We hire out assembly equipment to small electronics and lamp makers, who now glue by hand.
We need a benchtop three-axis glue dispensing machine that works trays of parts on a table with five syringes.

1. The five syringes work at once, in rows 75 mm apart. Each can be shifted at least 8 mm to either side.
2. They are the air-driven barrels we stock: 25 mm outside diameter, 142 mm long, Luer lock, rated at 7 bar.
3. At 75 mm spacing the needles together reach every point of a field of 350 x 880 mm, at heights from 15 to 95 mm above the table.
4. Trays of up to 15 kg (150 N) slide in from one long side. At least 1,100 mm of that side stays free above table height. The table sags no more than 0.5 mm under a tray.
5. The vertical axis carries 3 kg of syringes and their mountings. Horizontal moves reach 300 mm/s. Needles return to within 0.1 mm.
6. Everything fits in 900 x 1,700 mm of bench and 750 mm of height, and weighs at most 100 kg.
7. Supply is 230 V, at most 350 W, and air at 5 to 10 bar. Glue pressure is adjustable up to at least 3.5 bar, and parts under it stand 7 bar. Needles do not drip between shots.
8. A stop button on the loading side halts all motion and takes the pressure off the glue. The head must not sink then, or in a power cut.
9. Hirers lean on covers, drive axes into their ends and tug the air hose with 100 N. Our technicians change any motor or lead on site with hand tools.
10. We expect 200 a year, at a middle price: sound parts, no luxury.
11. The maker is a general machine builder with machining, sheet metal, welding and printing, and suppliers of castings, profiles, mouldings, motion parts and electronics.

**Design reasoning**

**Loads to design for**

I allow 23 kg for everything that moves along the table, 12 kg for what moves across it and 6 kg for what moves up and down, payload included. These are estimates. Ramps are held to 1.9 m/s², so a stop from 300 mm/s takes 0.3²/(2 x 1.9) = 24 mm.

**1. Keep the loading side open**

- A moving table as long as the 880 mm field sweeps 1,760 mm, more than the bench allows.
- A portal needs a second rail on the loading side. Above table height it blocks the trays; below it, a moving leg sweeps their way.
- I choose a fixed table with one long axis (X) on the far side. It carries a cantilever arm (Y), and the arm carries an upright slide (Z). The price is a tipping moment.

**2. Let five needles share the width**

With rows 75 mm apart, Y only has to bridge one gap. It has 88 mm of stroke beside the X axis, so the needles cover 4 x 75 + 88 = 388 mm. One needle serving the whole width would need 350 mm of stroke, and the syringe bar would run into the X axis.

The bar's end stands 6 mm from the X housing at Y = 0. An inductive switch trips 25 mm before that, one braking ramp ahead. Only with the bar in front of the housing, in the last 2 mm of X, may Y use its other 162 mm.

**3. Hold a one-sided arm**

- With Y fully out, the moment about X is about 12 kg x 9.81 x 0.355 m + 11 kg x 9.81 x 0.135 m = 56 N m.
- Two 15 mm rails stand 44 mm apart, so each takes about 1.3 kN, shared by two blocks. Blocks of this size carry several kilonewtons.
- Three pedestals lift the X housing 120 mm above the table. Their M8 bolts pass through the 8 mm table into six bearers 60 mm deep, which lead the moment to both side walls. The table alone would bend.
- The arm is a hollow profile 130 mm high, dowelled square to its saddle and backed by two gussets.

**4. Drive the long axes by belt**

A 16 mm screw of 10 mm lead would turn at 1,800 rpm for 300 mm/s, about where a 1.2 m span whirls. A 15 mm toothed belt has no such limit.

- A 20-tooth pulley moves 60 mm a turn without a reducer.
- A NEMA 23 stepper gives 0.6 N m at speed: 0.6/0.00955 = 63 N, taken as 60 N. X needs 23 x 1.9 = 44 N plus friction; Y needs 23 N.
- A second bearing above the pulley shares the belt's pull with the motor.
- An encoder reports a stall.

**5. Lift with a screw, and hold without power**

Z uses a 12 x 4 ball screw. It gives 190 N at 80 mm/s against 60 N of weight. A ball screw runs back under load, so the motor has a 0.3 N m brake; holding 60 N takes 60 x 0.004/2π = 0.04 N m.

A motor in line would reach about 730 mm and take the place of the air manifold. I hang it behind the slide and drive the screw by a 1:1 belt.

**6. Survive hirers**

- Covers lie over all three axes; slots remain for the carriages. The long X cover has a 22 mm fin against sag, and acetal glides on the carriage, 0.7 mm below it, catch it there if someone leans on it.
- Polyurethane buffers stand at both ends of every axis. X arrives with ½ x 23 x 0.3² = 1.04 J, which a pair 7 mm deep could only just take, and the motor pushes on. X's are therefore 15 mm deep. The home flags reach 36 mm ahead of their carriages; at 28 mm X would touch its buffers 1 mm before it reached its sensor.
- The stop button's head ends 2 mm below table height, so trays pass over it.

**7. Give each needle prompt air**

With the valve in the base, every shot would fill over 3 m of tube. It sits on the Z unit instead, close to a manifold with five outlets, each with a throttle. A regulator gives 0.1 to 4 bar, and a relief valve set to 5 bar protects the 7 bar barrels. An ejector in the valve's exhaust draws the glue back.

**8. Lead power and signals**

- Two closed energy chains with snap-open lids carry leads and air to the arm and the head.
- The electronics lie on a drawer behind the front panel, held by two screws; loops in the leads let it out.
- The stop button's first contact drops the drivers' relay, the brake and the valve. Its second cuts the step signals, so a welded relay cannot keep the axes moving.

**Making it, at 200 a year**

- Extruded 6063: side walls, bearers, arm beam, covers, motor hood and the three axis housings. The housings share one section, 1.95 m a machine or 390 m a year, with screw ports drawn in.
- Milled 6061: carriages, caps, mounts, pedestals and head parts, mostly from two or three sides.
- Routed 6061 plate: the table, with countersunk screws so that trays slide.
- Laser-cut and folded sheet: DC01 for panels, console and chain shelf; 5052 for floor, tray and light brackets. The air bracket is flat S235.
- Bought: rails, blocks, ball screw, motors, belts, pulleys, bearings, chains, sensors, electrics and air parts.

**Assembly**

1. Screw the console to the left wall from inside, join both walls with cross member and bearers, then add floor, feet and air unit.
2. Slide in the wired tray.
3. Screw down the table, then bolt on the pedestals.
4. Build X on them: housing with motor, rails, carriage, idler, belt, caps, cover.
5. Dowel the arm to the X carriage and build Y on it, then Z on Y.
6. Fit the chains and lay the leads.
7. Fit bar, holders, syringes and manifold.
8. Plug in the leads and close both panels, four screws each.

**Check against the brief**

1. Spacing and shift: met. At 75 mm the outer holders have the least room, 9.7 mm.
2. Barrels: met, the holders are bored 25.2 mm for barrels of 25 x 142 mm with Luer lock.
3. Field: met, 388 x 974 mm, needles 10 to 110 mm above the table. Gaps set wider than 88 mm leave a strip unserved.
4. Loading side: met, 1,240 mm free. Table: met by calculation. In the widest bay, 349 mm, the plate bends 0.13 mm and its supports about 0.1 mm. The front cross member, 12 x 30 mm over 598 mm, would bend 0.36 mm if it took the 150 N alone.
5. Payload: met by calculation, 3 kg: Z lifts with 190 N against 60 N in all. 300 mm/s: to be tested, since X keeps only 16 N for friction while it speeds up. Return within 0.1 mm: to be tested. Roll of the bearers, estimated at 0.3 mrad, moves the outermost needle 0.15 mm in height, but alike at each return to a point.
6. Size: met, 790 x 1,511 x 673 mm. Mass: about 89 kg by estimate, under the limit but 14% over my budget of 78 kg; to be weighed.
7. Power: met. 8.6 A at 24 V is 206 W, about 245 W from the mains. Air supply: the regulator takes 10 bar; the ejector's branch lies ahead of it, so its parts must be ordered for 10 bar too. Glue pressure: met, 4 bar. 7 bar: barrels and valve are rated for it, and the manifold's wall sees only a few MPa; tubes, fittings, throttles and adapters are to be tested. Dripping: to be tested. Dosing will lag as barrels empty.
8. Holding: met, 0.3 N m of brake against 0.04. Stop: not met yet, since X and Y have no brake and coast until friction or the buffers halt them; even against 16 N of friction X runs on for 1.04/16 = 0.065 m. A safety relay with delayed contacts must leave the drivers their power and step signals for one braking ramp, 0.3/1.9 = 0.16 s, and only then cut both; the stop is to be tested with it. Pressure off the glue: the dropped valve vents the barrels through throttles and ejector; how fast is to be measured.
9. Leaning and end impacts: to be tested, but Y and Z fail by the sum. Two buffers 7 mm deep take an estimated 1.06 J. While buffers give by half, the motor's 60 N, about twice that near standstill, pushes on. X's, 15 mm deep, take 1.06 x 15/7 = 2.27 J against 1.04 J and 120 N x 7.5 mm = 0.90 J, 1.94 J in all. Y's, 4 mm deep, take 1.06 x 4/7 = 0.61 J against ½ x 12 x 0.3² = 0.54 J and 120 N x 2 mm = 0.24 J, 0.78 J in all. Y needs buffers 7 mm deep, which would only just do (0.54 J and 120 N x 3.5 mm = 0.42 J, against 1.06 J) and cost 3 mm of stroke at each end; the Y chain's run has to be worked out for that. Z's motor pushes down with up to 500 N, plus 60 N of weight: 560 N x 3.5 mm = 1.96 J on a single buffer 7 mm deep, which takes 0.53 J. Upward, 440 N x 1.5 mm = 0.66 J meets a pair 3 mm deep, which takes 0.45 J. Z needs stronger buffers at both ends; a motor current low enough to spare the lower one could not lift the head at speed. Hose tug: the bracket holds, at 32 MPa against a yield of 235; the fitting's grip on the hose is to be tested. Service: met with hand tools, but slow on Y: a gusset stands behind the motor, so the Y housing must come off the arm first.
10. Price: not costed; due before release.

Two weak spots remain. Only a switch, not a hard stop, keeps the bar off the X housing, and it cannot help while Y coasts, as in a power cut. Y needs a buffered hard stop there; it costs the other 162 mm of stroke, which the field does not use. The Y chain's run over its gutter has to be worked out with it. At the front end of travel the X carriage's middle stands 40 mm beyond the front column. How far the open housing twists there under the arm's 56 N m must be calculated before release.

The model below still lacks:

- the delayed cut-off, whose circuit, place on the tray and leads have to be worked out, and the Y hard stop: no release without them;
- the deeper Y buffers and the cure for Z's: due before the impact tests.

design.py (build123d, millimetres) builds the pieces and their assembly, and ends with product, the parts list, where each made piece names the folder of its shop programs. Its other words: bodies: what moves as one, the first standing still; joins: how the copies of a body hold; joints: a tree, each at 0 in the pose drawn; loops: pins that close a linkage; couples: gears, screws, belts and cables; cables: drawn only; order: each copy with the way it comes from, and how far; show: about six seconds of the product at work; carries: the load of its use; yearly: how many are made in a year; spec: the ratings, loads, sizes and flows of such a product; drives: what moves each axis; tools: tool points with their payload. Part 1 of 4:

FILE: design.py
"""Benchtop cantilever glue dispenser: three covered linear modules and a bar of five syringes."""
import math
from contextlib import contextmanager
from itertools import product as every

from build123d import *


UP, DOWN, RIGHT, LEFT, BACK, FRONT = (0, 0, 1), (0, 0, -1), (1, 0, 0), (-1, 0, 0), (0, 1, 0), (0, -1, 0)
PITCH = {3: 0.5, 4: 0.7, 5: 0.8, 6: 1, 8: 1.25}  # ISO metric coarse
CLEAR = {3: 3.4, 4: 4.5, 5: 5.5, 6: 6.6, 8: 9}
HEAD_ROOM = {3: 6.5, 4: 7.5, 5: 9.5, 8: 14}
FLUSH = {3: 3.5, 4: 4.4, 5: 5.5}  # depth of a counterbore that hides the head
G18, G18_PITCH, G18_CORE = 9.73, 0.907, 8.8  # pipe thread G1/8
DOWEL, DOWEL_HOLE, DOWEL_SLIP, DOWEL_DEPTH = 5, 4.99, 5.02, 6  # an m6 pin is tight in one piece and slides in the other
DOWEL_FLOAT = 2  # the second pin of a pair stands in a slot, so that their pitch is free
CLINCH_HOLE, STANDOFF_HOLE = {3: 4.2, 4: 5.4}, 4.2  # for self-clinching nuts and standoffs
LEAD_IN, TIGHT = 0.5, 0.01  # a pressed ring's seat is TIGHT under its size (N7); more would pinch the balls

# ---- Base
WIDTH, LENGTH, HEIGHT = 676, 1500, 130
FOOT_H = 15
TOP, MID = FOOT_H + HEIGHT, FOOT_H + HEIGHT / 2
SIDE = WIDTH / 2
SKIN, PANEL_DEPTH = 1.5, 28
WALL_L = LENGTH - 2 * PANEL_DEPTH
TABLE_W, TABLE_T = 619, 8
RIM, LEDGE, LEDGE_T, WEB, FIELD = 28, 50, 6, 6.5, 1.5  # side wall, measured in from its face
FIELD_Z = (38, 133)
LEDGE_Z, SILL_Z = TOP - TABLE_T, 23
LEDGE_X = 299
TABLE_SCREW_Y = [middle + step for middle in (150, 750, 1365) for step in (-30, 0, 30)]
MEMBER_Y, MEMBER_T, MEMBER_H, MEMBER_SCREW_X = 62, 12, 30, 280
MEMBER_STEP, MEMBER_END = SIDE - LEDGE - 0.5, LEDGE_X + 10
BEARER_W, BEARER_H, BEARER_HEAD, BEARER_WEB, BEARER_FOOT = 16, 60, 22, 4, 5
FOOT_Y, FLOOR_SCREW_Y = (60, 750, 1440), (200, 560, 940, 1300)
PORT_IN, PORT_Z = 10, (60, 100)  # screw ports of the side wall
CORNER_W, CORNER_D, CORNER_H = 17, 18, 90
PANEL_SCREW_Y, PANEL_SCREW_PITCH = 19, 75
RECESS_X, RECESS_Z, RECESS_W, RECESS_H, RECESS_D = -207.5, 64, 175, 80, 15
BUTTON_X, BUTTON_Z, BUTTON_HOLE = (-201, -171, -141), 60, 16.2
FAN_X, FAN_Z, FAN_PITCH, FAN_BORE, FAN_T, GUARD_WIRE = 235, 63, 50, 57, 25, 1.6  # 60 mm fan
INLET_X, INLET_CUT, INLET_PITCH = -100, (27.5, 47.5), 40  # IEC C14 with switch
VENT_X, VENT_PITCH, VENTS = 130, 12, 14
CONSOLE_Y, CONSOLE_Z, CONSOLE_L, CONSOLE_W, CONSOLE_H, CONSOLE_T = 595, 104, 180, 100, 64, 2
CONSOLE_X = -SIDE + FIELD - CONSOLE_W / 2
CONSOLE_SCREW_Y, CONSOLE_SCREW_Z = (CONSOLE_Y - 75, CONSOLE_Y + 75), 88
CONSOLE_LID_H, CONSOLE_LID_SCREW = 18, 11
STOP_AT, SELECTOR_AT, CONTROL_HOLE = (-395, 642), (-368, 552), 22.3
AIR_Y, AIR_Z, AIR_T = (1290, 1395), (18, 255), 4
AIR_SCREW_Y, AIR_SCREW_Z = (1302, 1383), (28, 137.5)
REGULATOR_SCREW_Y, REGULATOR_SCREW_Z = 1355, (152, 192)
AIR_PORT_X, AIR_PORT_Z, AIR_WAY = -356, 219, (1244, 75)
SUCTION_WAY_Y = 1268
WALL_WAY_Y = (CONSOLE_Y, AIR_WAY[0], SUCTION_WAY_Y)
LOOM_AT, LOOM_HOLE = (272, 1374), 25
BOX_WAY, WAY_HOLE, GLAND_L = (222, 1416), 16, 18

# ---- Electrics inside the base
TRAY_W, TRAY_T, TRAY_LIP, TRAY_RUNNER = 589, 3, 20, 8
TRAY_Y, TRAY_GUIDE_Y, GUIDE_H = (MEMBER_Y - MEMBER_T / 2 - TRAY_T, 420), (110, 380), 4
TRAY_EAR_X, TRAY_EAR_W, TRAY_SCREW_Z = 240, 40, 117
TRAY_Z = SILL_Z + TRAY_T
SUPPLY_AT, SUPPLY_PITCH = (-175, 335), (150, 50)
DRIVER_X, DRIVER_Y, DRIVER_PITCH = (60, 150, 240), 200, 112
RELAY_AT, RELAY_H, FILTER_AT, FILTER_H, EAR_PITCH = (40, 315), 34, (60, 375), 28, 62
LUG_T, WASHER_T, BARE_SPOT = 0.8, 0.5, 14  # a spot round each earth stud is masked from the coat
WALL_EARTH, TABLE_EARTH, FRONT_EARTH_X, PANEL_EARTH_Y, TRAY_EARTH_X = (320, 1425), (180, 1440), -50, 15, -15
TRAY_EARTH_Y = {"rear": 400, "supply": 375, "front": 350}  # a stud for each lead
REAR_EARTH_X = {"left wall": 20, "inlet": 50, "tray": 80, "table": 140, "right wall": 170}
CLIPS, CLIP_T, CLIP_Y, CLIP_Z, LOOM_X, MAINS_X = {"Narrow": (13, 5), "Wide": (52, 5)}, 1.2, (950, 1160), 250, 241, 80
STRIP_AT, STRIP_D, STRIP_H, STRIP_EARS, STRIP_PLUGS, STRIP_PITCH = (185, LOOM_AT[1]), 30, 26, 156, 11, 13  # where the robot's leads plug into the base
BOARD_AT, BOARD_L, BOARD_W, BOARD_T, BOARD_PITCH, STANDOFF_H = (-170, 190), 150, 100, 1.6, (140, 90), 12
BOARD_Z = SILL_Z + STANDOFF_H
SOCKETS = {"supply": (-56, 42), "relay": (-42, 42), "stop": (-24, 42), "selector": (-8, 42), "pendant": (7, 42), "valve": (23, 42), "brake": (36, 42), "fan": (52, 42),
           "start": (-56, -42), "pause": (-43, -42), "reset": (-30, -42), "Y limit": (-12, -42), "X home": (14, -42), "Y home": (32, -42), "Z home": (50, -42),
           "X step": (62, -22), "Y step": (62, 0), "Z step": (62, 22)}

# ---- Pedestals
AXIS_X, PEDESTAL_Y = 235, (462, 862, 1262)
PEDESTAL_W, PEDESTAL_CHAMFER = 85, 3
SOLE_L, SOLE_T, SOLE_BOLTS = 125, 20, (62, 102)
BEARER_Y = [y + side * SOLE_BOLTS[1] / 2 for y in PEDESTAL_Y for side in (-1, 1)]
COLUMN_L, COLUMN_H = 80, 100
COLUMN_SCREW_X, COLUMN_DOWEL_Y, COLUMN_TOP_Y, SOLE_SINK = 24, 25, 25, 9
MODULE_Z = TOP + SOLE_T + COLUMN_H

# ---- Linear module: x across, y along from the motor end (on Z from the lower end), z up from its back
MODULE_W, MODULE_H, WALL_H, SHOULDER_H = 102, 68, 49, 56
SEAMS = ((14, 0.5), (35, 0.8))  # height and depth of the lines along its sides
HALF = MODULE_W / 2
FLOOR_T, WALL_T, RIB_W, RIB_H, BOSS_X = 8, 4, 29, 1.5, 41.5
PORT_X, PORT_H = 45.5, (10, 42.5)
COVER_T, COVER_FLAT, COVER_EDGE, COVER_LOW, COVER_SCREW_X = 2, 28, 40.5, 58, 16
COVER_RIB = (29.5, 24)  # the thick edges begin here, below and above
FIN_X, FIN_T, FIN_H = -16.5, 3, 22  # under the long X cover, which so sags less than 0.5
GLIDE_AT, GLIDE_H = (36, 62), 0.8  # acetal heads that bear the X cover if a hand leans on it
CAP_T, CAP_R = 10, 4
CAP_H = MODULE_H - COVER_T
MOUNT_X, MOUNT_SINK = 36, 2  # screws through the floor
RAIL_X, RAIL_W, RAIL_H, RAIL_PITCH, RAIL_SINK = 22, 15, 12.5, 60, 5.3  # low 15 mm profile rail
BLOCK_W, BLOCK_H, BLOCK_PITCH, BLOCK_L, SHORT_BLOCK_L = 34, 24, 26, 57, 40
INNER = 40.5  # half the width of what passes between the walls
CARRIAGE_W, CARRIAGE_H, EAR_IN, EAR_X, WING_Z, CHEEK_Z = 116, 73, 42, 49, 50.5, 56.5
CARRIAGE_Z, CHANNEL_X, CHANNEL_Z, BLOCK_SEAT_Z = FLOOR_T + BLOCK_H, 21, 39, 35
MOTOR_Y, MOTOR_Z, MOTOR_L, MOTOR_CAP = 41, 28, 56, 13
NEMA23, NEMA23_PITCH, NEMA23_PILOT = 56.4, 47.14, 38.1
BRIDGE_L, BRIDGE_GAP, BRIDGE_Z, BRIDGE_SCREWS = 60, 59, 36, (70, 44)  # motor mount
PILOT_BORE, PILOT_DEPTH = NEMA23_PILOT + 0.05, 2
TOWER_W, TOWER_H, PULLEY_ROOM, SHAFT_L = 26, 64, 24, 35  # a bearing over the pulley shares the belt's pull
HOME_Y = MOTOR_Y + BRIDGE_L / 2  # the face that the carriage homes toward
SENSOR_X, SENSOR_Y, SENSOR_PITCH, SENSOR_WAY = -30.5, HOME_Y - 15, 19, (-35, HOME_Y - 32)
PLUG_WAY = 7.5  # passes the 6 x 3.4 plug of a sensor's lead
FLAG_X, FLAG_EDGE, FLAG_SCREW_Y, FLAG_REACH, FLAG_T = -25.5, -22, (5, 13), 36, 1
BUFFER_X, BUFFER_Z = 6, 34.5  # the buffers meet the carriage's web, above the guide blocks and under the belt
BUFFER_SEAT_Y, BUFFER_SEAT_Z = HOME_Y - 1, 38  # face and top of their seat on the motor mount
BELT_PITCH, BELT_W, BELT_Z, TEETH = 3, 15, 47.5, 20  # HTD 3M
BELT_R = TEETH * BELT_PITCH / (2 * math.pi)
BELT_BACK, BELT_LAND, BELT_TOOTH, BELT_GROOVE = BELT_R + 0.8, BELT_R - 0.38, 1.15, 1.3
HUB_D, HUB_L, Z_HUB_L = 16, 8, 6
PULLEY_Z = BELT_Z - BELT_W / 2 - 1.5 - HUB_L
CLAMP_L, CLAMP_TOP, ANCHOR_X, ANCHOR_Y, ANCHOR_SINK, JAW_T, JAW_SCREW_Y, JAW_SCREW_Z = 48, 63.5, 15.5, 11.5, 6, 6, 3.5, 60
JAW_TEETH, CLAMP_Y = 14, {"X": 33, "Y": -9}  # the clamps lie behind the beam and partly behind the Z housing
IDLER_END, IDLER_L, IDLER_FLANGE, SHIM_T = 36, BELT_W + 3, 22, 1
ROOF_Z = BELT_Z + IDLER_L / 2 + SHIM_T
FORK_W, FORK_Y, FORK_FOOT, FORK_FOOT_Z, FORK_SCREW, TENSION = 24, (-11, 22), 51, 14, (20, 6), (6.5, 30)
AXLE_D, AXLE_L, AXLE_SCREW_Z = 4.98, 35, 33  # it slides into its bearings

# ---- X axis
X_FRONT, X_L, X_CARRIAGE_L, X_EAR_Y, X_DOWEL_Y, X_BLOCK_Y = 225, 1265, 136, 60, -25, 39
X_RAIL_Y, X_RAIL_L = 643, 1140
X_RANGE = (-622, 352)
ARM_Y = 1004  # middle of the X carriage
BOX_Y, BOX_W, BOX_L, BOX_H, BOX_SCREW_X = 1430, 56, 60, 72, 35

# ---- Arm and Y axis
SADDLE_Z, SADDLE_T, SADDLE_SINK = MODULE_Z + CARRIAGE_H, 20, 7
BEAM_Z, BEAM_H, BEAM_D, BEAM_LEDGE = SADDLE_Z + SADDLE_T, 130, 32, 24
BEAM_FACE, BEAM_WALL, PLUG_T, BOND_LINE = 8, 4.5, 3, 0.15
BEAM_HOLLOW = (BEAM_D - BEAM_FACE - BEAM_WALL, BEAM_H - BEAM_FACE - BEAM_WALL)
ARM_END, Y_BACK, Y_Z = AXIS_X + CARRIAGE_W / 2, ARM_Y - X_CARRIAGE_L / 2 + BEAM_LEDGE, 432
Y_L, Y_CARRIAGE_L, Y_BLOCK_Y = 467, 90, 24.5
EAR_SHIFT = {"X": 0, "Y": 38, "Z": 0}  # the Y ears reach past the idler, which puts more of the stroke over the table
Y_RAIL_Y, Y_RAIL_L, Y_MOUNT_Y = 245, 340, (95, 250, 405)
# Beside the X module the bar works from -88 to 0, more than the widest needle gap. The limit switch trips one braking ramp ahead of that end:
# counted from its edge, whatever the program asks, the controller brings Y to rest at 0, 6 before the bar would touch.
# It lets Y go further only from X_CLEAR on, where the bar stands in front of the module.
Y_RANGE, Y_LIMIT, X_CLEAR = (-88, 162), -25, -620
LIMIT_D, LIMIT_PITCH, LIMIT_L, LIMIT_Z, LIMIT_ROOM = 8, 1, 40, CARRIAGE_Z - 1, 18  # inductive switch under the carriage
GUSSET_T, GUSSET_L, GUSSET_KNEE, GUSSET_TIP = 16, 65, 65, 5
GUSSET_X = (CARRIAGE_W - GUSSET_T) / 2
GUSSET_SCREW_Y, GUSSET_SCREW_Z, BEAM_SCREW = (17, 49), (29, 112), (25, 18)
BEAM_DOWEL_Y = -2  # two pins set Y square to X

# ---- Z axis
Z_X, Z_BACK, Z_LOW, Z_L, Z_TOP_T = -27, Y_BACK - CARRIAGE_H, 362, 279, 12
Z_SLIDE, Z_CARRIAGE_L, Z_EAR_Y = 148, 60, 18
Z_RAIL_Y, Z_RAIL_L = 105, 170
Z_RANGE = (-90, 10)
SCREW_Z, SCREW_D, SCREW_LEAD, NUT_D, NUT_CIRCLE, NUT_FLANGE = 50, 12, 4, 24, 32, 10  # ball screw 12 x 4
THRUST_Y, THRUST_W, THRUST_SCREWS, THRUST_BORE = (192, 238), 40, (48, 28), 18  # bearing block
RETAINER_T, RETAINER_PITCH = 4, (28, 20)
BEARINGS = {"685": (5, 11, 5), "626": (6, 19, 6), "688": (8, 16, 5), "708": (8, 22, 7)}  # bore, outside, width
CIRCLIP_GROOVE, CIRCLIP_T = 5.7, 0.7  # DIN 471
RETAINER_Y = THRUST_Y[1] + 0.5  # the outer rings stand proud, so that the retainer clamps them
SHOULDER_Y = RETAINER_Y - 2 * BEARINGS["708"][2]
END_FLOAT, LOCK_NUT_H = 1, 6  # the lower journal slides in its bearing
NEMA17, NEMA17_PITCH, NEMA17_PILOT = 42.3, 31, 22
Z_MOTOR_Y, Z_MOTOR_Z, Z_MOTOR_L, Z_PLATE_T, Z_PLATE_SCREW_X = 246, -24, 64, 8, 23
Z_PULLEY_Y, Z_BELT_PITCH, Z_BELT_W = 255, 2, 6  # GT2
HOOD_D, HOOD_H, HOOD_T, HOOD_RIBS, LID_T = 50, 87, 2.5, (12, 25, 38), 2
HOOD_PORT_X, HOOD_PORT_Y, HOOD_WAY = 46.5, (5.5, 44.5), (32, 40)
VALVE_AT, VALVE_W, VALVE_T, VALVE_L, VALVE_PORT_PITCH, VALVE_SCREW = (-16.5, 43), 27, 18, 38, 18, (-9, 14)  # on the back of the hood
GROMMETS = {"Wall": (WAY_HOLE, WEB - FIELD), "Loom": (LOOM_HOLE, TABLE_T), "Table": (WAY_HOLE, TABLE_T), "Hood": (WAY_HOLE, HOOD_T)}

# ---- Head
PLATE_T, PLATE_H, SPARE_Y = 10, 174, -54
PLATE_Y = Z_BACK - CARRIAGE_H - PLATE_T
SLOTS, SLOT_PITCH, SLOT_W, SLOT_H, SLOT_Z = 16, 22.5, 9, 22, 397
BAR_X, BAR_L, BAR_T, BAR_Z = Z_X - SLOT_PITCH, 370, 10, (362, 411)
BACKER_T, BACKER_H, BACKER_SCREW_X, BAR_SCREW_X = 8, 28, 2 * SLOT_PITCH, 3.5 * SLOT_PITCH
BAR_WASHER_T = 3
BAR_Y = PLATE_Y - BACKER_T  # back face of the bar and of the holder rail
HOLDER_RAIL_L, HOLDER_RAIL_T, HOLDER_RAIL_H, HOLDER_PITCH, HOLDER_SLOT, END_SLOT = 410, 12, 25, 80, 60, 42
SYRINGE_X = (-184, -119, -42, 45, 129)  # as set in the slots of the holder rail
HOLDER_W, HOLDER_D, HOLDER_H, HOLDER_Z, HOLDER_BRIM, HOLDER_AXIS = 32, 61, 83, 356, (40, 6), 42
HOLDER_HEEL, HOLDER_SCREW_X, HOLDER_SCREW_Z, THUMB_Z = (15, 25, 56), 8, -7, -76
SEAT_D, SEAT_T = 18, 2  # the barrel's cone stands in the holder's floor
THUMB_D, THUMB_L, PAD_D, PAD_T = 6, 5, 4.8, 2  # the head seats when the pad is squeezed by 0.5, which limits its force
SYRINGE_Y = BAR_Y - HOLDER_RAIL_T - HOLDER_AXIS
BARREL_D, BARREL_BORE, BARREL_Z, BARREL_L, LUER_L, NEEDLE_L, ADAPTER_H = 25, 22.6, 400, 123, 19, 13, 31  # holds 40 ml; Luer lock
TIP_Z = BARREL_Z - BARREL_L - LUER_L - NEEDLE_L
POST_W, POST_L, POST_H = 11, 44, 32
MANIFOLD_D, MANIFOLD_L, MANIFOLD_H, MANIFOLD_FLAT, OUTLET_X = 20, 146, 18, 8.5, (-60, -30, 0, 30, 60)
ELBOW_RISE, ELBOW_REACH = 8, 21
FITTING_L, TUBE_IN, TUBE_R, TUBE_BEND, THROTTLE_L = 16.7, 12, 22, 70, 42
FEED_TUBES = {"Short feed tube": (5, 17), "Long feed tube": (5, 38), "Crossing feed tube": (22, 16)}  # straight before and after the bend
FEEDS = [("Short feed tube", 14, 0), ("Long feed tube", 2, 40), ("Long feed tube", 3, -20), ("Crossing feed tube", 42, 45), ("Long feed tube", 24, 20)]  # tube, its lean, turn of the knob

# ---- Energy chains
LINK, LINK_W, LINK_H, LINK_WALL, LINK_PIN, LINK_BEND, LINK_PLAY = 20, 46, 20, 2, 5, 30, 1
TONGUE_L, TONGUE_SCREW = 25, (17, 10)
X_CHAIN_AT, X_LINKS, X_HINGES = (318, 1334, 255), (39, 8, 21), range(29, 64)  # links in the lower run, joints in the bend, links in the upper run
Y_CHAIN_AT, Y_LINKS, Y_HINGES = (260, Y_BACK + 5, 500), (17, 11, 2), range(12, 29)
SHEET_T = 2
SHELF_Y, SHELF_OUT, SHELF_LIP, SHELF_SCREW_Y, SHELF_SCREW_Z, SHELF_WINDOW = (285, 1425), 345, 11, 12, 258, (40, 30)
SHELF_SLOT_L, SHELF_SLOT_Y, SHELF_SPARE_X, SHELF_SPARE_Y = 40, range(345, 1300, 215), (290, 305), 400
GUTTER_L, GUTTER_W, GUTTER_H, GUTTER_SCREW_X = 433, 54, 10, -135
TOW_L, X_TOW_SCREWS, Y_TOW_SCREWS, X_TOW_RISE, Y_TOW_DROP = 44, (25, 38), (10, 34), 13, 14

# ---- Where the modules lie
X_MODULE = Pos(AXIS_X, X_FRONT, MODULE_Z)
Y_MODULE = Location(Plane((ARM_END, Y_BACK, Y_Z), x_dir=UP, z_dir=FRONT))
Z_MODULE = Location(Plane((Z_X, Z_BACK, Z_LOW), x_dir=RIGHT, z_dir=FRONT))
X_SLIDE, Y_SLIDE = ARM_Y - X_FRONT, ARM_END - Z_X - EAR_SHIFT["Y"]
LIMIT_Y = Y_SLIDE - Y_CARRIAGE_L / 2 - Y_LIMIT
Y_HOME = Pos(0, Y_L - IDLER_END + FORK_Y[0] + HOME_Y) * Rot(0, 0, 180)  # Y homes toward its free end, away from the X module
Z_HOME = Pos(0, THRUST_Y[0] + HOME_Y) * Rot(0, 0, 180)  # Z homes upward
X_CHAIN = Location(Plane(X_CHAIN_AT, x_dir=FRONT, z_dir=LEFT))
Y_CHAIN = Location(Plane(Y_CHAIN_AT, x_dir=LEFT, z_dir=BACK))


# ---- Features that many pieces share
def both(half, middle=0):
    return middle - half, middle + half


def row(count, pitch, middle=0):
    return [middle + (k - (count - 1) / 2) * pitch for k in range(count)]


def seats(way, x=0, y=0, z=0):
    """A place at every combination of x, y and z, on a face that looks along way."""
    return [Location(Plane(point, z_dir=way)) for point in every(*(v if isinstance(v, (list, tuple)) else [v] for v in (x, y, z)))]


def square(way, pitch, x=0, y=0, z=0):
    """Four places at the corners of a level rectangle."""
    return seats(way, both(pitch[0] / 2, x), both(pitch[1] / 2, y), z)


def on(frames, places, lift=0):
    """The places on each of the frames, lifted along their own axes."""
    return [frame * place * Pos(0, 0, lift) for frame in (frames if isinstance(frames, list) else [frames]) for place in places]


def block(x, y, z, mode=Mode.ADD):
    with Locations((sum(x) / 2, sum(y) / 2, sum(z) / 2)):
        Box(abs(x[1] - x[0]), abs(y[1] - y[0]), abs(z[1] - z[0]), mode=mode)


def rod(d, low, high, places=(Location(),), mode=Mode.ADD):
    with Locations(*[place * Pos(0, 0, (low + high) / 2) for place in places]):
        Cylinder(d / 2, high - low, mode=mode)


def hexagon(flats, low, high, mode=Mode.ADD):
    with BuildSketch(Plane.XY.offset(low)) as outline:
        RegularPolygon(flats / 2, 6, major_radius=False)
    extrude(outline.sketch, amount=high - low, mode=mode)


def turned(*points):
    """A body of revolution about z, from (radius, z) points."""
    with BuildSketch(Plane.XZ) as outline:
        Polygon(*points, align=None)
    revolve(outline.sketch, Axis.Z)


def mirrored(points):
    """A whole outline from its right half."""
    return [*points, *[(-x, y) for x, y in reversed(points)]]


def drilled(places, d, depth):
    rod(d, -depth, 0, places, Mode.SUBTRACT)


def cleared(places, thread, depth):
    drilled(places, CLEAR[thread], depth)


def tapped(places, thread, depth, blind=True):
    drilled(places, thread, depth)
    if blind:
        drilled(places, round(thread - PITCH[thread], 1), depth + 2.5 * PITCH[thread])


def counterbored(places, thread, sink, depth):
    with Locations(*places):
        CounterBoreHole(CLEAR[thread] / 2, HEAD_ROOM[thread] / 2, sink, depth)


def countersunk(places, thread, depth):
    with Locations(*places):
        CounterSinkHole(CLEAR[thread] / 2, 1.12 * thread, depth, 90)  # for ISO 10642


def seated(places, d, depth, lead_in=LEAD_IN):
    """A fitting bore with its lead-in."""
    with Locations(*places):
        CounterSinkHole(d / 2, d / 2 + lead_in, depth, 90)


def doweled(places, d=DOWEL_HOLE):
    seated(places, d, DOWEL_DEPTH + 0.5, 0.3)
    drilled(places, DOWEL - 0.2, DOWEL_DEPTH + 1.2)


def dowel_slot(place, partner, depth=DOWEL_DEPTH + 0.5):
    """A slot that points at the hole of the other pin."""
    with BuildSketch(Plane(place.position, x_dir=partner.position - place.position, z_dir=place.z_axis.direction)) as slot:
        SlotCenterToCenter(DOWEL_FLOAT, DOWEL_SLIP)
    extrude(slot.sketch, amount=-depth, mode=Mode.SUBTRACT)


def located(places, through=None):
    """A hole and a slot that slide over a pair of pins."""
    hole, slot = places
    if through:
        seated([hole], DOWEL_SLIP, through, 0.3)
        dowel_slot(slot, hole, through)
    else:
        doweled([hole], DOWEL_SLIP)
        dowel_slot(slot, hole)


def bent(plane, t, *points):
    """The section of a sheet along its middle line, with an inner radius of one thickness."""
    with BuildSketch(plane) as section:
        with BuildLine():
            FilletPolyline(*points, radius=1.5 * t)
        trace(line_width=t)
    return section.sketch


def pan(w, h, depth, t=SKIN):
    """A sheet on z = 0 with four flanges folded up, and relieved corners."""
    for plane, span, length in ((Plane.XZ, w, h), (Plane.YZ, h, w)):
        edge = (span - t) / 2
        extrude(bent(plane, t, (-edge, depth), (-edge, t / 2), (edge, t / 2), (edge, depth)), amount=length / 2 - 2.5 * t, both=True)
    for side in (-1, 1):
        block((side * w / 2, side * (w / 2 - t)), both(h / 2 - t - 0.2), (2.5 * t, depth))
        block(both(w / 2 - t - 0.2), (side * h / 2, side * (h / 2 - t)), (2.5 * t, depth))


def chain_turns(links, rolled=0):
    """The angle at the first pin of each link, once the bend has rolled on by so many links."""
    lower, bend, upper = links
    return [180 / bend if lower + rolled <= k < lower + rolled + bend else 0 for k in range(lower + bend - 1 + upper)]


def chain_places(frame, links):
    """The place of each link, and last that of the moving end."""
    places = []
    for turn in chain_turns(links):
        places.append(frame * Rot(0, 0, turn))
        frame = places[-1] * Pos(LINK, 0)
    return [*places, frame]


# ---- Hole patterns that two pieces and their screws share
TABLE_SCREWS = seats(UP, both(LEDGE_X), TABLE_SCREW_Y, TABLE_T) + seats(UP, both(MEMBER_SCREW_X), MEMBER_Y, TABLE_T)
SOLE_HOLES = square(UP, SOLE_BOLTS)
TABLE_STUD = seats(DOWN, *TABLE_EARTH)
DATUM_Y = PEDESTAL_Y[::2]  # pins under and on the end pedestals line X up with the table; the middle one finds its own place
MOTOR_HOLES = square(DOWN, (NEMA23_PITCH, NEMA23_PITCH), y=MOTOR_Y, z=MOTOR_Z)
BRIDGE_HOLES = square(DOWN, BRIDGE_SCREWS, y=MOTOR_Y)
THRUST_HOLES = square(DOWN, THRUST_SCREWS, y=sum(THRUST_Y) / 2)
SENSOR_HOLES = seats(UP, SENSOR_X, both(SENSOR_PITCH / 2, SENSOR_Y), BRIDGE_Z)
HOME_BUFFER = seats(BACK, both(BUFFER_X), HOME_Y, BUFFER_Z)
MOUNT_BUFFER = seats(BACK, both(BUFFER_X), BUFFER_SEAT_Y, BUFFER_Z)
FORK_BUFFER = seats(FRONT, both(BUFFER_X), FORK_Y[0], BUFFER_Z)
AXLE_SCREW = seats(RIGHT, FORK_W / 2, 0, AXLE_SCREW_Z)
FOOT_BUFFER = seats(BACK, 12, CAP_T, SCREW_Z - 12)
FLAG_HOLES = seats(UP, FLAG_X, FLAG_SCREW_Y, CHEEK_Z)
FLAG_ENDS = {"X": Pos(0, -X_CARRIAGE_L / 2), "Y": Pos(0, Y_CARRIAGE_L / 2) * Rot(0, 0, 180), "Z": Pos(0, Z_CARRIAGE_L / 2) * Rot(0, 0, 180)}
GLIDE_HOLES = seats(UP, both(GLIDE_AT[0]), both(GLIDE_AT[1]), CHEEK_Z)
JAW_HOLES = seats(LEFT, BELT_LAND, both(JAW_SCREW_Y), JAW_SCREW_Z)
NUT_HOLES = seats(FRONT, both(NUT_CIRCLE / 2), -Z_CARRIAGE_L / 2, SCREW_Z)
RETAINER_HOLES = seats(BACK, both(RETAINER_PITCH[0] / 2), THRUST_Y[1], both(RETAINER_PITCH[1] / 2, SCREW_Z))
X_MOUNT_Y = [y - X_FRONT + step for y in PEDESTAL_Y for step in both(COLUMN_TOP_Y)]
Z_MOUNT_Y = both(EAR_X, Y_Z - Z_LOW)
Z_COVER_SCREW_Y = (CAP_T / 2, sum(THRUST_Y) / 2)
SHELF_HOLES = seats(RIGHT, AXIS_X + PEDESTAL_W / 2 + SHEET_T, [y + step for y in PEDESTAL_Y for step in both(SHELF_SCREW_Y)], SHELF_SCREW_Z)
TRAY_THREADS = (seats(UP, DRIVER_X, both(DRIVER_PITCH / 2, DRIVER_Y), TRAY_T)
                + [place for x, y in (RELAY_AT, FILTER_AT) for place in seats(UP, both(EAR_PITCH / 2, x), y, TRAY_T)])
BOARD_HOLES = square(UP, BOARD_PITCH) + seats(UP, 0, both(32))
TRAY_SCREWS = seats(FRONT, both(TRAY_EAR_X), TRAY_Y[0], TRAY_SCREW_Z)  # just behind the front panel
CLIP_HOLE = {name: seats(UP, width / 2 + 7) for name, (width, _) in CLIPS.items()}
FLOOR_CLIPS = {"Narrow": seats(UP, MAINS_X, CLIP_Y), "Wide": seats(UP, LOOM_X, CLIP_Y)}
FLOOR_CLIP_HOLES = [hole for name, clips in FLOOR_CLIPS.items() for hole in on(clips, CLIP_HOLE[name])]
STRIP_HOLES = seats(UP, both(STRIP_EARS / 2, STRIP_AT[0]), STRIP_AT[1])
COLUMN_CLIP = Location(Plane((-PEDESTAL_W / 2, 0, CLIP_Z - TOP - SOLE_T), x_dir=DOWN, z_dir=LEFT))
VALVE_SEAT = Location(Plane((VALVE_AT[0], HOOD_D, VALVE_AT[1]), x_dir=RIGHT, z_dir=BACK))
VALVE_HOLES = seats(UP, VALVE_SCREW[0], both(VALVE_SCREW[1]))
TONGUE_HOLES = seats(BACK, TONGUE_SCREW[0], LINK_WALL - LINK_H / 2, both(TONGUE_SCREW[1]))
HERE = Location()


# ---- Made pieces: base
def wall_section():
    """The side wall's extrusion: its face lies on x = 0, and it reaches inward along +x."""
    with BuildSketch() as section:
        Polygon((0, FOOT_H), (RIM, FOOT_H), (RIM, FOOT_H + SKIN), (LEDGE, FOOT_H + SKIN), (LEDGE, SILL_Z), (WEB, SILL_Z),
                (WEB, TOP - 4), (RIM - 4, TOP - 4), (RIM - 4, LEDGE_Z - LEDGE_T), (LEDGE, LEDGE_Z - LEDGE_T), (LEDGE, LEDGE_Z), (RIM, LEDGE_Z), (RIM, TOP),
                (0, TOP), (0, FIELD_Z[1] + FIELD), (FIELD, FIELD_Z[1]), (FIELD, FIELD_Z[0]), (0, FIELD_Z[0] - FIELD), align=None)
        fillet([v for v in section.vertices() if v.X == 0 and v.Y in (FOOT_H, TOP)], 2)
        with Locations(*[(PORT_IN, z) for z in PORT_Z]):  # screw ports
            with Locations((-1, 0)):
                RectangleRounded(9, 10, 1)
            Circle(2.1, mode=Mode.SUBTRACT)
            Rectangle(5, 2.5, align=(Align.MIN, Align.CENTER), mode=Mode.SUBTRACT)
    return section.sketch


def wall_stud(turn):
    return seats(UP, SIDE - WALL_EARTH[0], turn * (WALL_EARTH[1] - LENGTH / 2), SILL_Z)


def side_wall(turn):
    """The wall along y, about its middle. turn: -1 if it is fitted end for end."""
    def along(ys):
        return [turn * (y - LENGTH / 2) for y in ys]

    x = SIDE - LEDGE_X
    extrude(Plane.XZ * wall_section(), amount=WALL_L / 2, both=True)
    tapped(seats(UP, x, along(TABLE_SCREW_Y), LEDGE_Z), 5, LEDGE_T, blind=False)
    countersunk(seats(UP, x, along([MEMBER_Y, *BEARER_Y]), LEDGE_Z), 5, LEDGE_T)
    tapped(seats(DOWN, x, along(FLOOR_SCREW_Y), FOOT_H), 4, SILL_Z - FOOT_H, blind=False)
    cleared(wall_stud(turn), 4, SILL_Z - FOOT_H)  # earth stud
    tapped(seats(DOWN, x, along(FOOT_Y + TRAY_GUIDE_Y), FOOT_H), 6, SILL_Z - FOOT_H, blind=False)
    tapped(seats(FRONT, PORT_IN, -WALL_L / 2, PORT_Z) + seats(BACK, PORT_IN, WALL_L / 2, PORT_Z), 5, 15, blind=False)


def make_right_wall():
    with BuildPart() as wall:
        side_wall(-1)
    return wall.part


def make_left_wall():
    with BuildPart() as wall:
        side_wall(1)
        shift = Pos(0, -LENGTH / 2)
        cleared(on(shift, seats(LEFT, 0, CONSOLE_SCREW_Y, CONSOLE_SCREW_Z)), 4, WEB)
        drilled(on(shift, seats(LEFT, 0, WALL_WAY_Y, AIR_WAY[1])), WAY_HOLE, WEB)
        tapped(on(shift, seats(LEFT, 0, AIR_SCREW_Y, AIR_SCREW_Z)), 4, WEB, blind=False)
    return wall.part


def hung_under_ledges(width):
    for side in (-1, 1):
        block((side * MEMBER_STEP, side * MEMBER_END), both(width / 2), (-LEDGE_T, 0), Mode.SUBTRACT)
    tapped(seats(UP, both(LEDGE_X), 0, -LEDGE_T), 5, 11.5)


def make_cross_member():
    with BuildPart() as member:
        block(both(MEMBER_END), both(MEMBER_T / 2), (-MEMBER_H, 0))
        hung_under_ledges(MEMBER_T)
        tapped(seats(UP, both(MEMBER_SCREW_X)), 5, 12)
        tapped(on(Pos(0, -MEMBER_Y, -LEDGE_Z), TRAY_SCREWS, -TRAY_T), 4, MEMBER_T, blind=False)
    return member.part


def bearer_section():
    with BuildSketch() as section:
        Polygon(*mirrored([(BEARER_W / 2, -BEARER_H), (BEARER_W / 2, BEARER_FOOT - BEARER_H), (BEARER_WEB / 2, BEARER_FOOT - BEARER_H),
                           (BEARER_WEB / 2, -BEARER_HEAD), (BEARER_W / 2, -BEARER_HEAD), (BEARER_W / 2, 0)]), align=None)
        fillet([v for v in section.vertices() if abs(v.X) == BEARER_WEB / 2], 2)
    return section.sketch


def make_pedestal_bearer():  # takes a pedestal's bolts, and leads the arm's moment to both walls
    with BuildPart() as bearer:
        extrude(Plane.YZ * bearer_section(), amount=MEMBER_END, both=True)
        hung_under_ledges(BEARER_W)
        tapped(seats(UP, both(SOLE_BOLTS[0] / 2, AXIS_X)), 8, 14)
    return bearer.part


def make_table():
    with BuildPart() as table:
        block(both(TABLE_W / 2), both(WALL_L / 2, LENGTH / 2), (0, TABLE_T))
        countersunk(TABLE_SCREWS, 5, TABLE_T)
        cleared(on(seats(UP, AXIS_X, PEDESTAL_Y, TABLE_T), SOLE_HOLES), 8, TABLE_T)
        located(seats(UP, AXIS_X, DATUM_Y, TABLE_T), TABLE_T)
        countersunk(seats(UP, *TABLE_EARTH, TABLE_T), 4, TABLE_T)  # earth stud
        drilled(seats(UP, *LOOM_AT, TABLE_T), LOOM_HOLE, TABLE_T)
        drilled(seats(UP, *BOX_WAY, TABLE_T), WAY_HOLE, TABLE_T)
    return table.part


def make_floor():
    with BuildPart() as floor:
        with BuildSketch():
            with Locations((0, LENGTH / 2)):
                RectangleRounded(TABLE_W, WALL_L - 1, 2)
        extrude(amount=SKIN)
        cleared(seats(UP, both(LEDGE_X), FLOOR_SCREW_Y, SKIN), 4, SKIN)
        drilled(on(HERE, FLOOR_CLIP_HOLES + STRIP_HOLES, SKIN), CLINCH_HOLE[4], SKIN)
        cleared(seats(UP, both(LEDGE_X), FOOT_Y + TRAY_GUIDE_Y, SKIN), 6, SKIN)
    return floor.part


def make_corner_block():
    with BuildPart() as corner:
        Box(CORNER_W, CORNER_D, CORNER_H)
        counterbored(seats(FRONT, 0, -CORNER_D / 2, [z - MID for z in PORT_Z]), 5, FLUSH[5], CORNER_D)
        tapped(seats(RIGHT, CORNER_W / 2, 0, both(PANEL_SCREW_PITCH / 2)), 4, CORNER_W, blind=False)
    return corner.part


FRONT_STUD, REAR_STUDS = [seats(FRONT, x, HEIGHT / 2 - SKIN, PANEL_EARTH_Y) for x in (FRONT_EARTH_X, [-x for x in REAR_EARTH_X.values()])]


def end_panel(studs):
    """The pan of either end: its face lies on z = 0, and y points down."""
    pan(WIDTH, HEIGHT, PANEL_DEPTH - 0.3)
    for way in (LEFT, RIGHT):
        cleared(seats(way, way[0] * SIDE, both(PANEL_SCREW_PITCH / 2), PANEL_SCREW_Y), 4, SKIN)
    cleared(studs, 4, SKIN)  # earth studs


def make_front_panel():
    with BuildPart() as panel:
        end_panel(FRONT_STUD)
        with BuildSketch():
            with Locations((RECESS_X, MID - RECESS_Z)):
                RectangleRounded(RECESS_W, RECESS_H, 2)
            with Locations((FAN_X, MID - FAN_Z)):
                Circle(FAN_BORE / 2)
                with GridLocations(FAN_PITCH, FAN_PITCH, 2, 2):
                    Circle(CLEAR[4] / 2)
        extrude(amount=SKIN, mode=Mode.SUBTRACT)
    return panel.part


def make_recess_pan():
    with BuildPart() as recess:
        pan(RECESS_W + 2 * SKIN, RECESS_H + 2 * SKIN, RECESS_D)
        drilled(seats(UP, [x - RECESS_X for x in BUTTON_X], BUTTON_Z - RECESS_Z, SKIN), BUTTON_HOLE, SKIN)
    return recess.part


def make_rear_panel():
    with BuildPart() as panel:
        end_panel(REAR_STUDS)
        with BuildSketch():
            with Locations((INLET_X, 0)):
                RectangleRounded(*INLET_CUT, 1)
                with GridLocations(INLET_PITCH, 0, 2, 1):
                    Circle(CLEAR[3] / 2)
            with Locations((VENT_X, 0)), GridLocations(VENT_PITCH, 0, VENTS, 1):
                SlotOverall(70, 4, rotation=90)
        extrude(amount=SKIN, mode=Mode.SUBTRACT)
    return panel.part


def make_console():  # carries the stop button on the operator's side
    with BuildPart() as console:
        pan(CONSOLE_W, CONSOLE_L, CONSOLE_H, CONSOLE_T)
        drilled([Pos(x - CONSOLE_X, CONSOLE_Y - y, CONSOLE_T) for x, y in (STOP_AT, SELECTOR_AT)], CONTROL_HOLE, CONSOLE_T)
        drilled(seats(RIGHT, CONSOLE_W / 2, [CONSOLE_Y - y for y in CONSOLE_SCREW_Y], CONSOLE_Z - CONSOLE_SCREW_Z), CLINCH_HOLE[4], CONSOLE_T)
        drilled(seats(RIGHT, CONSOLE_W / 2, 0, CONSOLE_Z - AIR_WAY[1]), WAY_HOLE + 8, CONSOLE_T)
        drilled(seats(LEFT, -CONSOLE_W / 2, 0, CONSOLE_Z - AIR_WAY[1]), BUTTON_HOLE, CONSOLE_T)
        for way in (FRONT, BACK):
            cleared(seats(way, 0, way[1] * CONSOLE_L / 2, CONSOLE_H - CONSOLE_LID_SCREW), 4, CONSOLE_T)
    return console.part


LID_HOLES = [place for way in (FRONT, BACK) for place in seats(way, 0, way[1] * (CONSOLE_L / 2 - CONSOLE_T), CONSOLE_LID_SCREW)]


def make_console_lid():
    edge = CONSOLE_L / 2 - CONSOLE_T - SKIN / 2
    with BuildPart() as lid:
        section = bent(Plane.YZ, SKIN, (-edge, CONSOLE_LID_H), (-edge, SKIN / 2), (edge, SKIN / 2), (edge, CONSOLE_LID_H))
        extrude(section, amount=CONSOLE_W / 2 - CONSOLE_T - 0.5, both=True)
        drilled(LID_HOLES, CLINCH_HOLE[4], SKIN)
    return lid.part


def make_air_bracket():
    with BuildPart() as bracket:
        with BuildSketch(Plane.YZ):
            with Locations((0, sum(AIR_Z) / 2)):
                RectangleRounded(AIR_Y[1] - AIR_Y[0], AIR_Z[1] - AIR_Z[0], 5)
        extrude(amount=-AIR_T)
        shift = Pos(0, -sum(AIR_Y) / 2)
        cleared(on(shift, seats(RIGHT, 0, AIR_SCREW_Y, AIR_SCREW_Z)), 4, AIR_T)
        cleared(on(shift, seats(RIGHT, 0, REGULATOR_SCREW_Y, REGULATOR_SCREW_Z)), 5, AIR_T)
    return bracket.part


def make_electronics_tray():  # a drawer on the sills of the walls
    front, rear, ear = TRAY_Y[0] + TRAY_T / 2, TRAY_Y[1] - TRAY_T / 2, TRAY_SCREW_Z - SILL_Z + 10
    with BuildPart() as tray:
        extrude(bent(Plane.YZ, TRAY_T, (front, TRAY_LIP), (front, TRAY_T / 2), (rear, TRAY_T / 2), (rear, TRAY_LIP)), amount=TRAY_W / 2 - TRAY_RUNNER, both=True)
        block(both(TRAY_W / 2), (TRAY_Y[0] + 4 * TRAY_T, TRAY_Y[1] - 4 * TRAY_T), (0, TRAY_T))
        chamfer([edge for edge in tray.edges().filter_by(Axis.Z) if abs(edge.center().X) > TRAY_W / 2 - 1], 4)  # lead-in between the guides
        for x in both(TRAY_EAR_X):
            block(both(TRAY_EAR_W / 2, x), both(TRAY_T / 2, front), (TRAY_LIP, ear))
        cleared(on(Pos(0, 0, -SILL_Z), TRAY_SCREWS) + square(UP, SUPPLY_PITCH, *SUPPLY_AT, TRAY_T) + seats(UP, TRAY_EARTH_X, [*TRAY_EARTH_Y.values()], TRAY_T), 4, TRAY_T)
        drilled(on(Pos(*BOARD_AT, TRAY_T), BOARD_HOLES), STANDOFF_HOLE, TRAY_T)
        drilled(TRAY_THREADS, CLINCH_HOLE[4], TRAY_T)
    return tray.part


def make_motion_board():
    with BuildPart() as board:
        with BuildSketch():
            Rectangle(BOARD_L, BOARD_W)
            with Locations(*BOARD_HOLES):
                Circle(1.6, mode=Mode.SUBTRACT)
        extrude(amount=BOARD_T)
    return board.part


def make_pedestal_sole():
    with BuildPart() as sole:
        block(both(PEDESTAL_W / 2), both(SOLE_L / 2), (0, SOLE_T))
        chamfer(sole.edges().filter_by(Axis.Z), PEDESTAL_CHAMFER)
        cleared(on(HERE, SOLE_HOLES, SOLE_T), 8, SOLE_T)
        counterbored(seats(DOWN, both(COLUMN_SCREW_X)), 8, SOLE_SINK, SOLE_T)
        doweled(seats(UP, 0, both(COLUMN_DOWEL_Y), SOLE_T) + seats(DOWN))
    return sole.part


def make_pedestal_column():
    with BuildPart() as column:
        block(both(PEDESTAL_W / 2), both(COLUMN_L / 2), (0, COLUMN_H))
        chamfer(column.edges().filter_by(Axis.Z), PEDESTAL_CHAMFER)
        tapped(seats(DOWN, both(COLUMN_SCREW_X)), 8, 17)
        located(seats(DOWN, 0, both(COLUMN_DOWEL_Y)))
        doweled(seats(UP, z=COLUMN_H))
        tapped(seats(UP, both(MOUNT_X), both(COLUMN_TOP_Y), COLUMN_H), 5, 12)
        tapped(seats(RIGHT, PEDESTAL_W / 2, both(SHELF_SCREW_Y), SHELF_SCREW_Z - TOP - SOLE_T), 5, 10)
        tapped(on(COLUMN_CLIP, CLIP_HOLE["Narrow"]), 4, 8)
    return column.part


# ---- Made pieces: linear modules
def housing_section():
    inside = HALF - WALL_T
    seams = [point for h, depth in SEAMS for point in ((HALF, h - depth), (HALF - depth, h), (HALF, h + depth))]
    with BuildSketch() as section:
        Polygon(*mirrored([(HALF - 2.5, 0), (HALF, 2.5), *seams, (HALF, WALL_H - 4), (inside, WALL_H),
                           (BOSS_X + 1, WALL_H), (BOSS_X, WALL_H - 1), (BOSS_X, PORT_H[1] - 3), (inside, PORT_H[1] - 7), (inside, PORT_H[0] + 7), (BOSS_X, PORT_H[0] + 3),
                           (BOSS_X, FLOOR_T), (RIB_W / 2, FLOOR_T), (RIB_W / 2, FLOOR_T + RIB_H)]), align=None)
        for side in (-1, 1):
            with Locations(*[(side * PORT_X, h) for h in PORT_H]):  # screw ports
                Circle(1.65, mode=Mode.SUBTRACT)
                with Locations((-side * 2.5, 0)):
                    Rectangle(5, 2.2, mode=Mode.SUBTRACT)
    return section.sketch


def rail_holes(length, middle=0):
    return row(round(length / RAIL_PITCH), RAIL_PITCH, middle)


def housing(end, rail_y, rail_l, mount_y):
    """The extrusion from the first cap to end, with the holes that every axis needs."""
    extrude(Plane.XZ.offset(-CAP_T) * housing_section(), amount=end - CAP_T, dir=BACK)
    tapped(seats(FRONT, both(PORT_X), CAP_T, PORT_H) + seats(BACK, both(PORT_X), end, PORT_H), 4, 13, blind=False)
    tapped(seats(UP, both(RAIL_X), rail_holes(rail_l, rail_y), FLOOR_T), 4, FLOOR_T, blind=False)
    counterbored(seats(UP, both(MOUNT_X), mount_y, FLOOR_T), 5, MOUNT_SINK, FLOOR_T)


def belt_housing(length, rail_y, rail_l, mount_y, home):
    housing(length - CAP_T, rail_y, rail_l, mount_y)
    with BuildSketch() as notch:  # the motor stands in it
        RectangleRounded(BRIDGE_GAP, 2 * HOME_Y, 6)
    extrude(notch.sketch, amount=FLOOR_T + RIB_H, mode=Mode.SUBTRACT)
    countersunk(BRIDGE_HOLES, 4, FLOOR_T)
    drilled(on(home, seats(DOWN, *SENSOR_WAY)), PLUG_WAY, FLOOR_T)
    tapped(seats(UP, both(FORK_SCREW[0]), length - IDLER_END + FORK_SCREW[1], FLOOR_T), 4, FLOOR_T, blind=False)


def make_x_housing():
    with BuildPart() as body:
        belt_housing(X_L, X_RAIL_Y, X_RAIL_L, X_MOUNT_Y, HERE)
        located(seats(UP, 0, [y - X_FRONT for y in DATUM_Y], FLOOR_T + RIB_H), FLOOR_T + RIB_H)
        tapped(seats(DOWN, both(BOX_SCREW_X), BOX_Y - X_FRONT), 4, FLOOR_T, blind=False)
    return body.part


def make_y_housing():
    with BuildPart() as body:
        belt_housing(Y_L, Y_RAIL_Y, Y_RAIL_L, Y_MOUNT_Y, Y_HOME)
        drilled(seats(DOWN, 0, LIMIT_Y), LIMIT_D, FLOOR_T + RIB_H)  # M8x1 for the limit switch
        tapped(on(Y_HOME, SENSOR_HOLES, FLOOR_T - BRIDGE_Z), 3, FLOOR_T, blind=False)
    return body.part


def make_z_housing():
    with BuildPart() as body:
        housing(Z_L - Z_TOP_T, Z_RAIL_Y, Z_RAIL_L, Z_MOUNT_Y)
        with BuildSketch():  # the belt passes here
            with Locations((0, Z_L - Z_TOP_T)):
                RectangleRounded(26, 18, 6)
        extrude(amount=FLOOR_T + RIB_H, mode=Mode.SUBTRACT)
        countersunk(THRUST_HOLES, 4, FLOOR_T)
        drilled(on(Z_HOME, seats(DOWN, *SENSOR_WAY)), PLUG_WAY, FLOOR_T)
        cleared(seats(DOWN, both(Z_PLATE_SCREW_X), Z_MOTOR_Y + Z_PLATE_T / 2), 4, FLOOR_T)
        located(seats(DOWN, 0, Z_MOUNT_Y), FLOOR_T + RIB_H)
        cleared(seats(DOWN, EAR_SHIFT["Y"] - CLAMP_Y["Y"] - ANCHOR_Y, Y_Z - Z_LOW + ANCHOR_X), 4, FLOOR_T)  # a key reaches the Y belt clamp
    return body.part


def cover_section():
    outer = mirrored([(COVER_EDGE, COVER_LOW + 1.5), (COVER_FLAT, MODULE_H)])
    inner = mirrored([(COVER_EDGE, COVER_LOW), (COVER_RIB[0], COVER_LOW), (COVER_RIB[1], CAP_H)])
    with BuildSketch() as section:
        Polygon(*outer, *reversed(inner), align=None)
        fillet([v for v in section.vertices() if abs(v.X) == COVER_RIB[0]], 7)
    return section.sketch


def finned_cover_section():
    with BuildSketch() as section:
        add(cover_section())
        with Locations((FIN_X, CAP_H - FIN_H / 2)):
            Rectangle(FIN_T, FIN_H)
    return section.sketch


def module_cover(length, screw_y, finned=False):
    with BuildPart() as cover:
        extrude(Plane.XZ * (finned_cover_section() if finned else cover_section()), amount=length, dir=BACK)
        for end in (0, length) if finned else ():  # the fin is cut back over the caps
            block(both(FIN_T, FIN_X), both(CAP_T + 1, end), (CAP_H - FIN_H, CAP_H), Mode.SUBTRACT)
        cleared(seats(UP, both(COVER_SCREW_X), screw_y, MODULE_H), 3, COVER_T)
    return cover.part


def make_x_cover():
    return module_cover(X_L, (CAP_T / 2, X_L - CAP_T / 2), finned=True)


def make_y_cover():
    return module_cover(Y_L, (CAP_T / 2, Y_L - CAP_T / 2))


def make_z_cover():
    return module_cover(Z_L - Z_TOP_T - 0.5, Z_COVER_SCREW_Y)


def cap_plate(t, back, foot, top):
    """A plate from y = 0 to t with the outline of the module. Its crown rises from foot to top."""
    with BuildSketch(Plane.XZ) as outline:
        Polygon(*mirrored([(HALF, back), (HALF, SHOULDER_H), foot, top]), align=None)
        fillet([v for v in outline.vertices() if abs(v.X) == HALF], CAP_R)
        fillet([v for v in outline.vertices() if abs(v.X) < COVER_EDGE], 8)
    extrude(outline.sketch, amount=t, dir=BACK)


def end_cap():
    cap_plate(CAP_T, 0, (COVER_RIB[0] - 0.4, COVER_LOW - 0.7), (COVER_RIB[1] - 0.8, CAP_H))
    counterbored(seats(FRONT, both(PORT_X), 0, PORT_H), 4, FLUSH[4], CAP_T)
    tapped(seats(UP, both(COVER_SCREW_X), CAP_T / 2, CAP_H), 3, 7.5)


def make_end_cap():
    with BuildPart() as cap:
        end_cap()
    return cap.part

def make_tension_cap():
    with BuildPart() as cap:
        end_cap()
        counterbored(seats(FRONT, both(TENSION[0]), 0, TENSION[1]), 4, FLUSH[4], CAP_T)
    return cap.part


def make_bearing_cap():
    _, outside, width = BEARINGS["626"]
    with BuildPart() as cap:
        end_cap()
        seated(seats(BACK, 0, CAP_T, SCREW_Z), outside - TIGHT, width)
        drilled(seats(BACK, 0, CAP_T, SCREW_Z), outside - 5, CAP_T)
        tapped(FOOT_BUFFER, 3, CAP_T, blind=False)
    return cap.part


def carriage(axis, length, ear_y, dowel_y, middle):
    """Two ears that rise past the cover, on wings that pass through its slots. middle: the points between the cheeks."""
    shift = EAR_SHIFT[axis]
    with BuildSketch(Plane.XZ) as section:
        Polygon(*mirrored([(INNER, CARRIAGE_Z), (INNER, CHEEK_Z), *middle]), align=None)
    extrude(section.sketch, amount=length / 2, both=True)
    with BuildSketch(Plane.XY.offset(WING_Z)) as wings:
        for low, high, y, span in ((CHANNEL_X, INNER, 0, length), (INNER, EAR_IN, shift / 2, length - shift), (EAR_IN, CARRIAGE_W / 2, shift, length)):
            with Locations(*[(x, y) for x in both((low + high) / 2)]):
                Rectangle(high - low, span)
        if shift:
            fillet([v for v in wings.vertices() if (round(abs(v.X), 1), round(v.Y)) in ((INNER, shift - length / 2), (EAR_IN, length / 2))], 8.5)
    extrude(wings.sketch, amount=CHEEK_Z - WING_Z)
    for side in (-1, 1):
        block((side * EAR_IN, side * CARRIAGE_W / 2), both(length / 2, shift), (WING_Z, CARRIAGE_H))
    tapped(seats(UP, both(EAR_X), both(ear_y, shift), CARRIAGE_H), 5, 14)
    doweled(seats(UP, both(EAR_X), dowel_y + shift, CARRIAGE_H))
    tapped(on(FLAG_ENDS[axis], FLAG_HOLES), 3, 6.5)


def block_seats(hole_y):
    return seats(UP, [x for rail in both(RAIL_X) for x in both(BLOCK_PITCH / 2, rail)], hole_y, BLOCK_SEAT_Z)


X_BLOCK_HOLES = block_seats([y for middle in both(X_BLOCK_Y) for y in both(BLOCK_PITCH / 2, middle)])
Y_BLOCK_HOLES = block_seats(both(Y_BLOCK_Y))
Z_BLOCK_HOLES = block_seats(both(BLOCK_PITCH / 2))


def sunk_from_above(places):
    cleared(places, 4, BLOCK_SEAT_Z - CARRIAGE_Z)
    rod(HEAD_ROOM[4], 0, CAP_H - BLOCK_SEAT_Z, places, Mode.SUBTRACT)


def belt_carriage(axis, length, ear_y, dowel_y, block_holes):
    carriage(axis, length, ear_y, dowel_y, [(CHANNEL_X, CHEEK_Z), (CHANNEL_X, CHANNEL_Z)])
    sunk_from_above(block_holes)
    tapped(seats(UP, ANCHOR_X, both(ANCHOR_Y, CLAMP_Y[axis]), CHANNEL_Z), 4, CHANNEL_Z - CARRIAGE_Z, blind=False)


def make_x_carriage():
    with BuildPart() as slide:
        belt_carriage("X", X_CARRIAGE_L, X_EAR_Y, X_DOWEL_Y, X_BLOCK_HOLES)
        tapped(GLIDE_HOLES, 3, 6.5)
    return slide.part


def make_y_carriage():
    with BuildPart() as slide:
        belt_carriage("Y", Y_CARRIAGE_L, MOUNT_X, 0, Y_BLOCK_HOLES)
    return slide.part


def make_z_carriage():
    with BuildPart() as slide:
        carriage("Z", Z_CARRIAGE_L, Z_EAR_Y, 0, [(CHANNEL_X - 0.5, CHEEK_Z), (CHANNEL_X - 0.5, CAP_H - 1.5)])
        sunk_from_above(Z_BLOCK_HOLES)
        seated(seats(FRONT, 0, -Z_CARRIAGE_L / 2, SCREW_Z), NUT_D + 0.3, Z_CARRIAGE_L)  # the nut finds the screw before it is tightened
        tapped(NUT_HOLES, 4, 11.5)
    return slide.part


def home_features(frame, buffers):
    """Holes for the home sensor, its lead and the two buffers."""
    tapped(on(frame, SENSOR_HOLES), 3, 4.5)
    drilled(on(frame, seats(UP, *SENSOR_WAY, BRIDGE_Z)), PLUG_WAY, BRIDGE_Z)
    tapped(on(frame, buffers), 3, 5)


def make_motor_mount():
    _, outside, width = BEARINGS["688"]
    front, face, roof = MOTOR_Y - BRIDGE_L / 2, seats(DOWN, 0, MOTOR_Y, MOTOR_Z), seats(DOWN, 0, MOTOR_Y, ROOF_Z)
    with BuildPart() as mount:
        block(both(INNER), (front, BUFFER_SEAT_Y), (FLOOR_T, BRIDGE_Z))
        block(both(BRIDGE_GAP / 2), both(BRIDGE_L / 2, MOTOR_Y), (FLOOR_T, MOTOR_Z), Mode.SUBTRACT)
        block(both(TOWER_W / 2), (front, MOTOR_Y + TOWER_W / 2), (BRIDGE_Z, TOWER_H))
        block(both(TOWER_W / 2), both(TOWER_W / 2, MOTOR_Y), (BRIDGE_Z, ROOF_Z), Mode.SUBTRACT)
        block(both(TOWER_W / 2), (front, BUFFER_SEAT_Y), (BRIDGE_Z, BUFFER_SEAT_Z))
        drilled(face, PILOT_BORE, PILOT_DEPTH)  # NEMA 23 face
        chamfer(mount.edges().filter_by(GeomType.CIRCLE).sort_by(Axis.Z)[0], LEAD_IN)
        drilled(face, PULLEY_ROOM, BUFFER_SEAT_Z - MOTOR_Z)
        seated(roof, outside - TIGHT, width)
        drilled(roof, outside - 2.5, TOWER_H - ROOF_Z)
        cleared(seats(FRONT, 0, front, PULLEY_Z + HUB_L / 2), 4, BRIDGE_L / 2)  # a key reaches the pulley's set screws
        tapped(MOTOR_HOLES, 5, BRIDGE_Z - MOTOR_Z, blind=False)
        tapped(on(HERE, BRIDGE_HOLES, -FLOOR_T), 4, 10)
        home_features(HERE, MOUNT_BUFFER)
    return mount.part


def make_idler_fork():
    with BuildPart() as fork:
        with BuildSketch(Plane.XZ.offset(-FORK_Y[0])):
            Polygon(*mirrored([(RIB_W / 2 + 0.2, FLOOR_T + RIB_H + 0.5), (RIB_W / 2 + 0.2, FLOOR_T), (FORK_FOOT / 2, FLOOR_T), (FORK_FOOT / 2, FORK_FOOT_Z),
                               (FORK_W / 2, FORK_FOOT_Z), (FORK_W / 2, CLAMP_TOP)]), align=None)
        extrude(amount=FORK_Y[1] - FORK_Y[0], dir=BACK)
        block(both(FORK_W / 2), (FORK_Y[0], IDLER_FLANGE / 2 + 2), both(IDLER_L / 2 + SHIM_T + 0.1, BELT_Z), Mode.SUBTRACT)
        with BuildSketch(Plane.XY.offset(FLOOR_T)):
            with Locations(*[(x, FORK_SCREW[1]) for x in both(FORK_SCREW[0])]):
                SlotCenterToCenter(8, CLEAR[4], rotation=90)
        extrude(amount=FORK_FOOT_Z - FLOOR_T, mode=Mode.SUBTRACT)
        seated(seats(UP, z=CLAMP_TOP), DOWEL_SLIP, AXLE_L, 0.3)
        drilled(seats(UP, z=CLAMP_TOP), DOWEL - 0.2, CLAMP_TOP)  # the axle is pushed out from below
        tapped(AXLE_SCREW, 4, FORK_W / 2, blind=False)
        tapped(seats(BACK, both(TENSION[0]), FORK_Y[1], TENSION[1]), 4, 15)
        tapped(FORK_BUFFER, 3, 5)
    return fork.part


def make_belt_anchor():
    with BuildPart() as anchor:
        block((BELT_BACK, CHANNEL_X), both(CLAMP_L / 2), (CHANNEL_Z, CLAMP_TOP))
        block((BELT_LAND, BELT_BACK), both(CLAMP_L / 2), (CHEEK_Z, CLAMP_TOP))  # the jaw heels on this
        counterbored(seats(UP, ANCHOR_X, both(ANCHOR_Y), CLAMP_TOP), 4, ANCHOR_SINK, CLAMP_TOP - CHANNEL_Z)
        tapped(JAW_HOLES, 3, CHANNEL_X - BELT_LAND, blind=False)
    return anchor.part
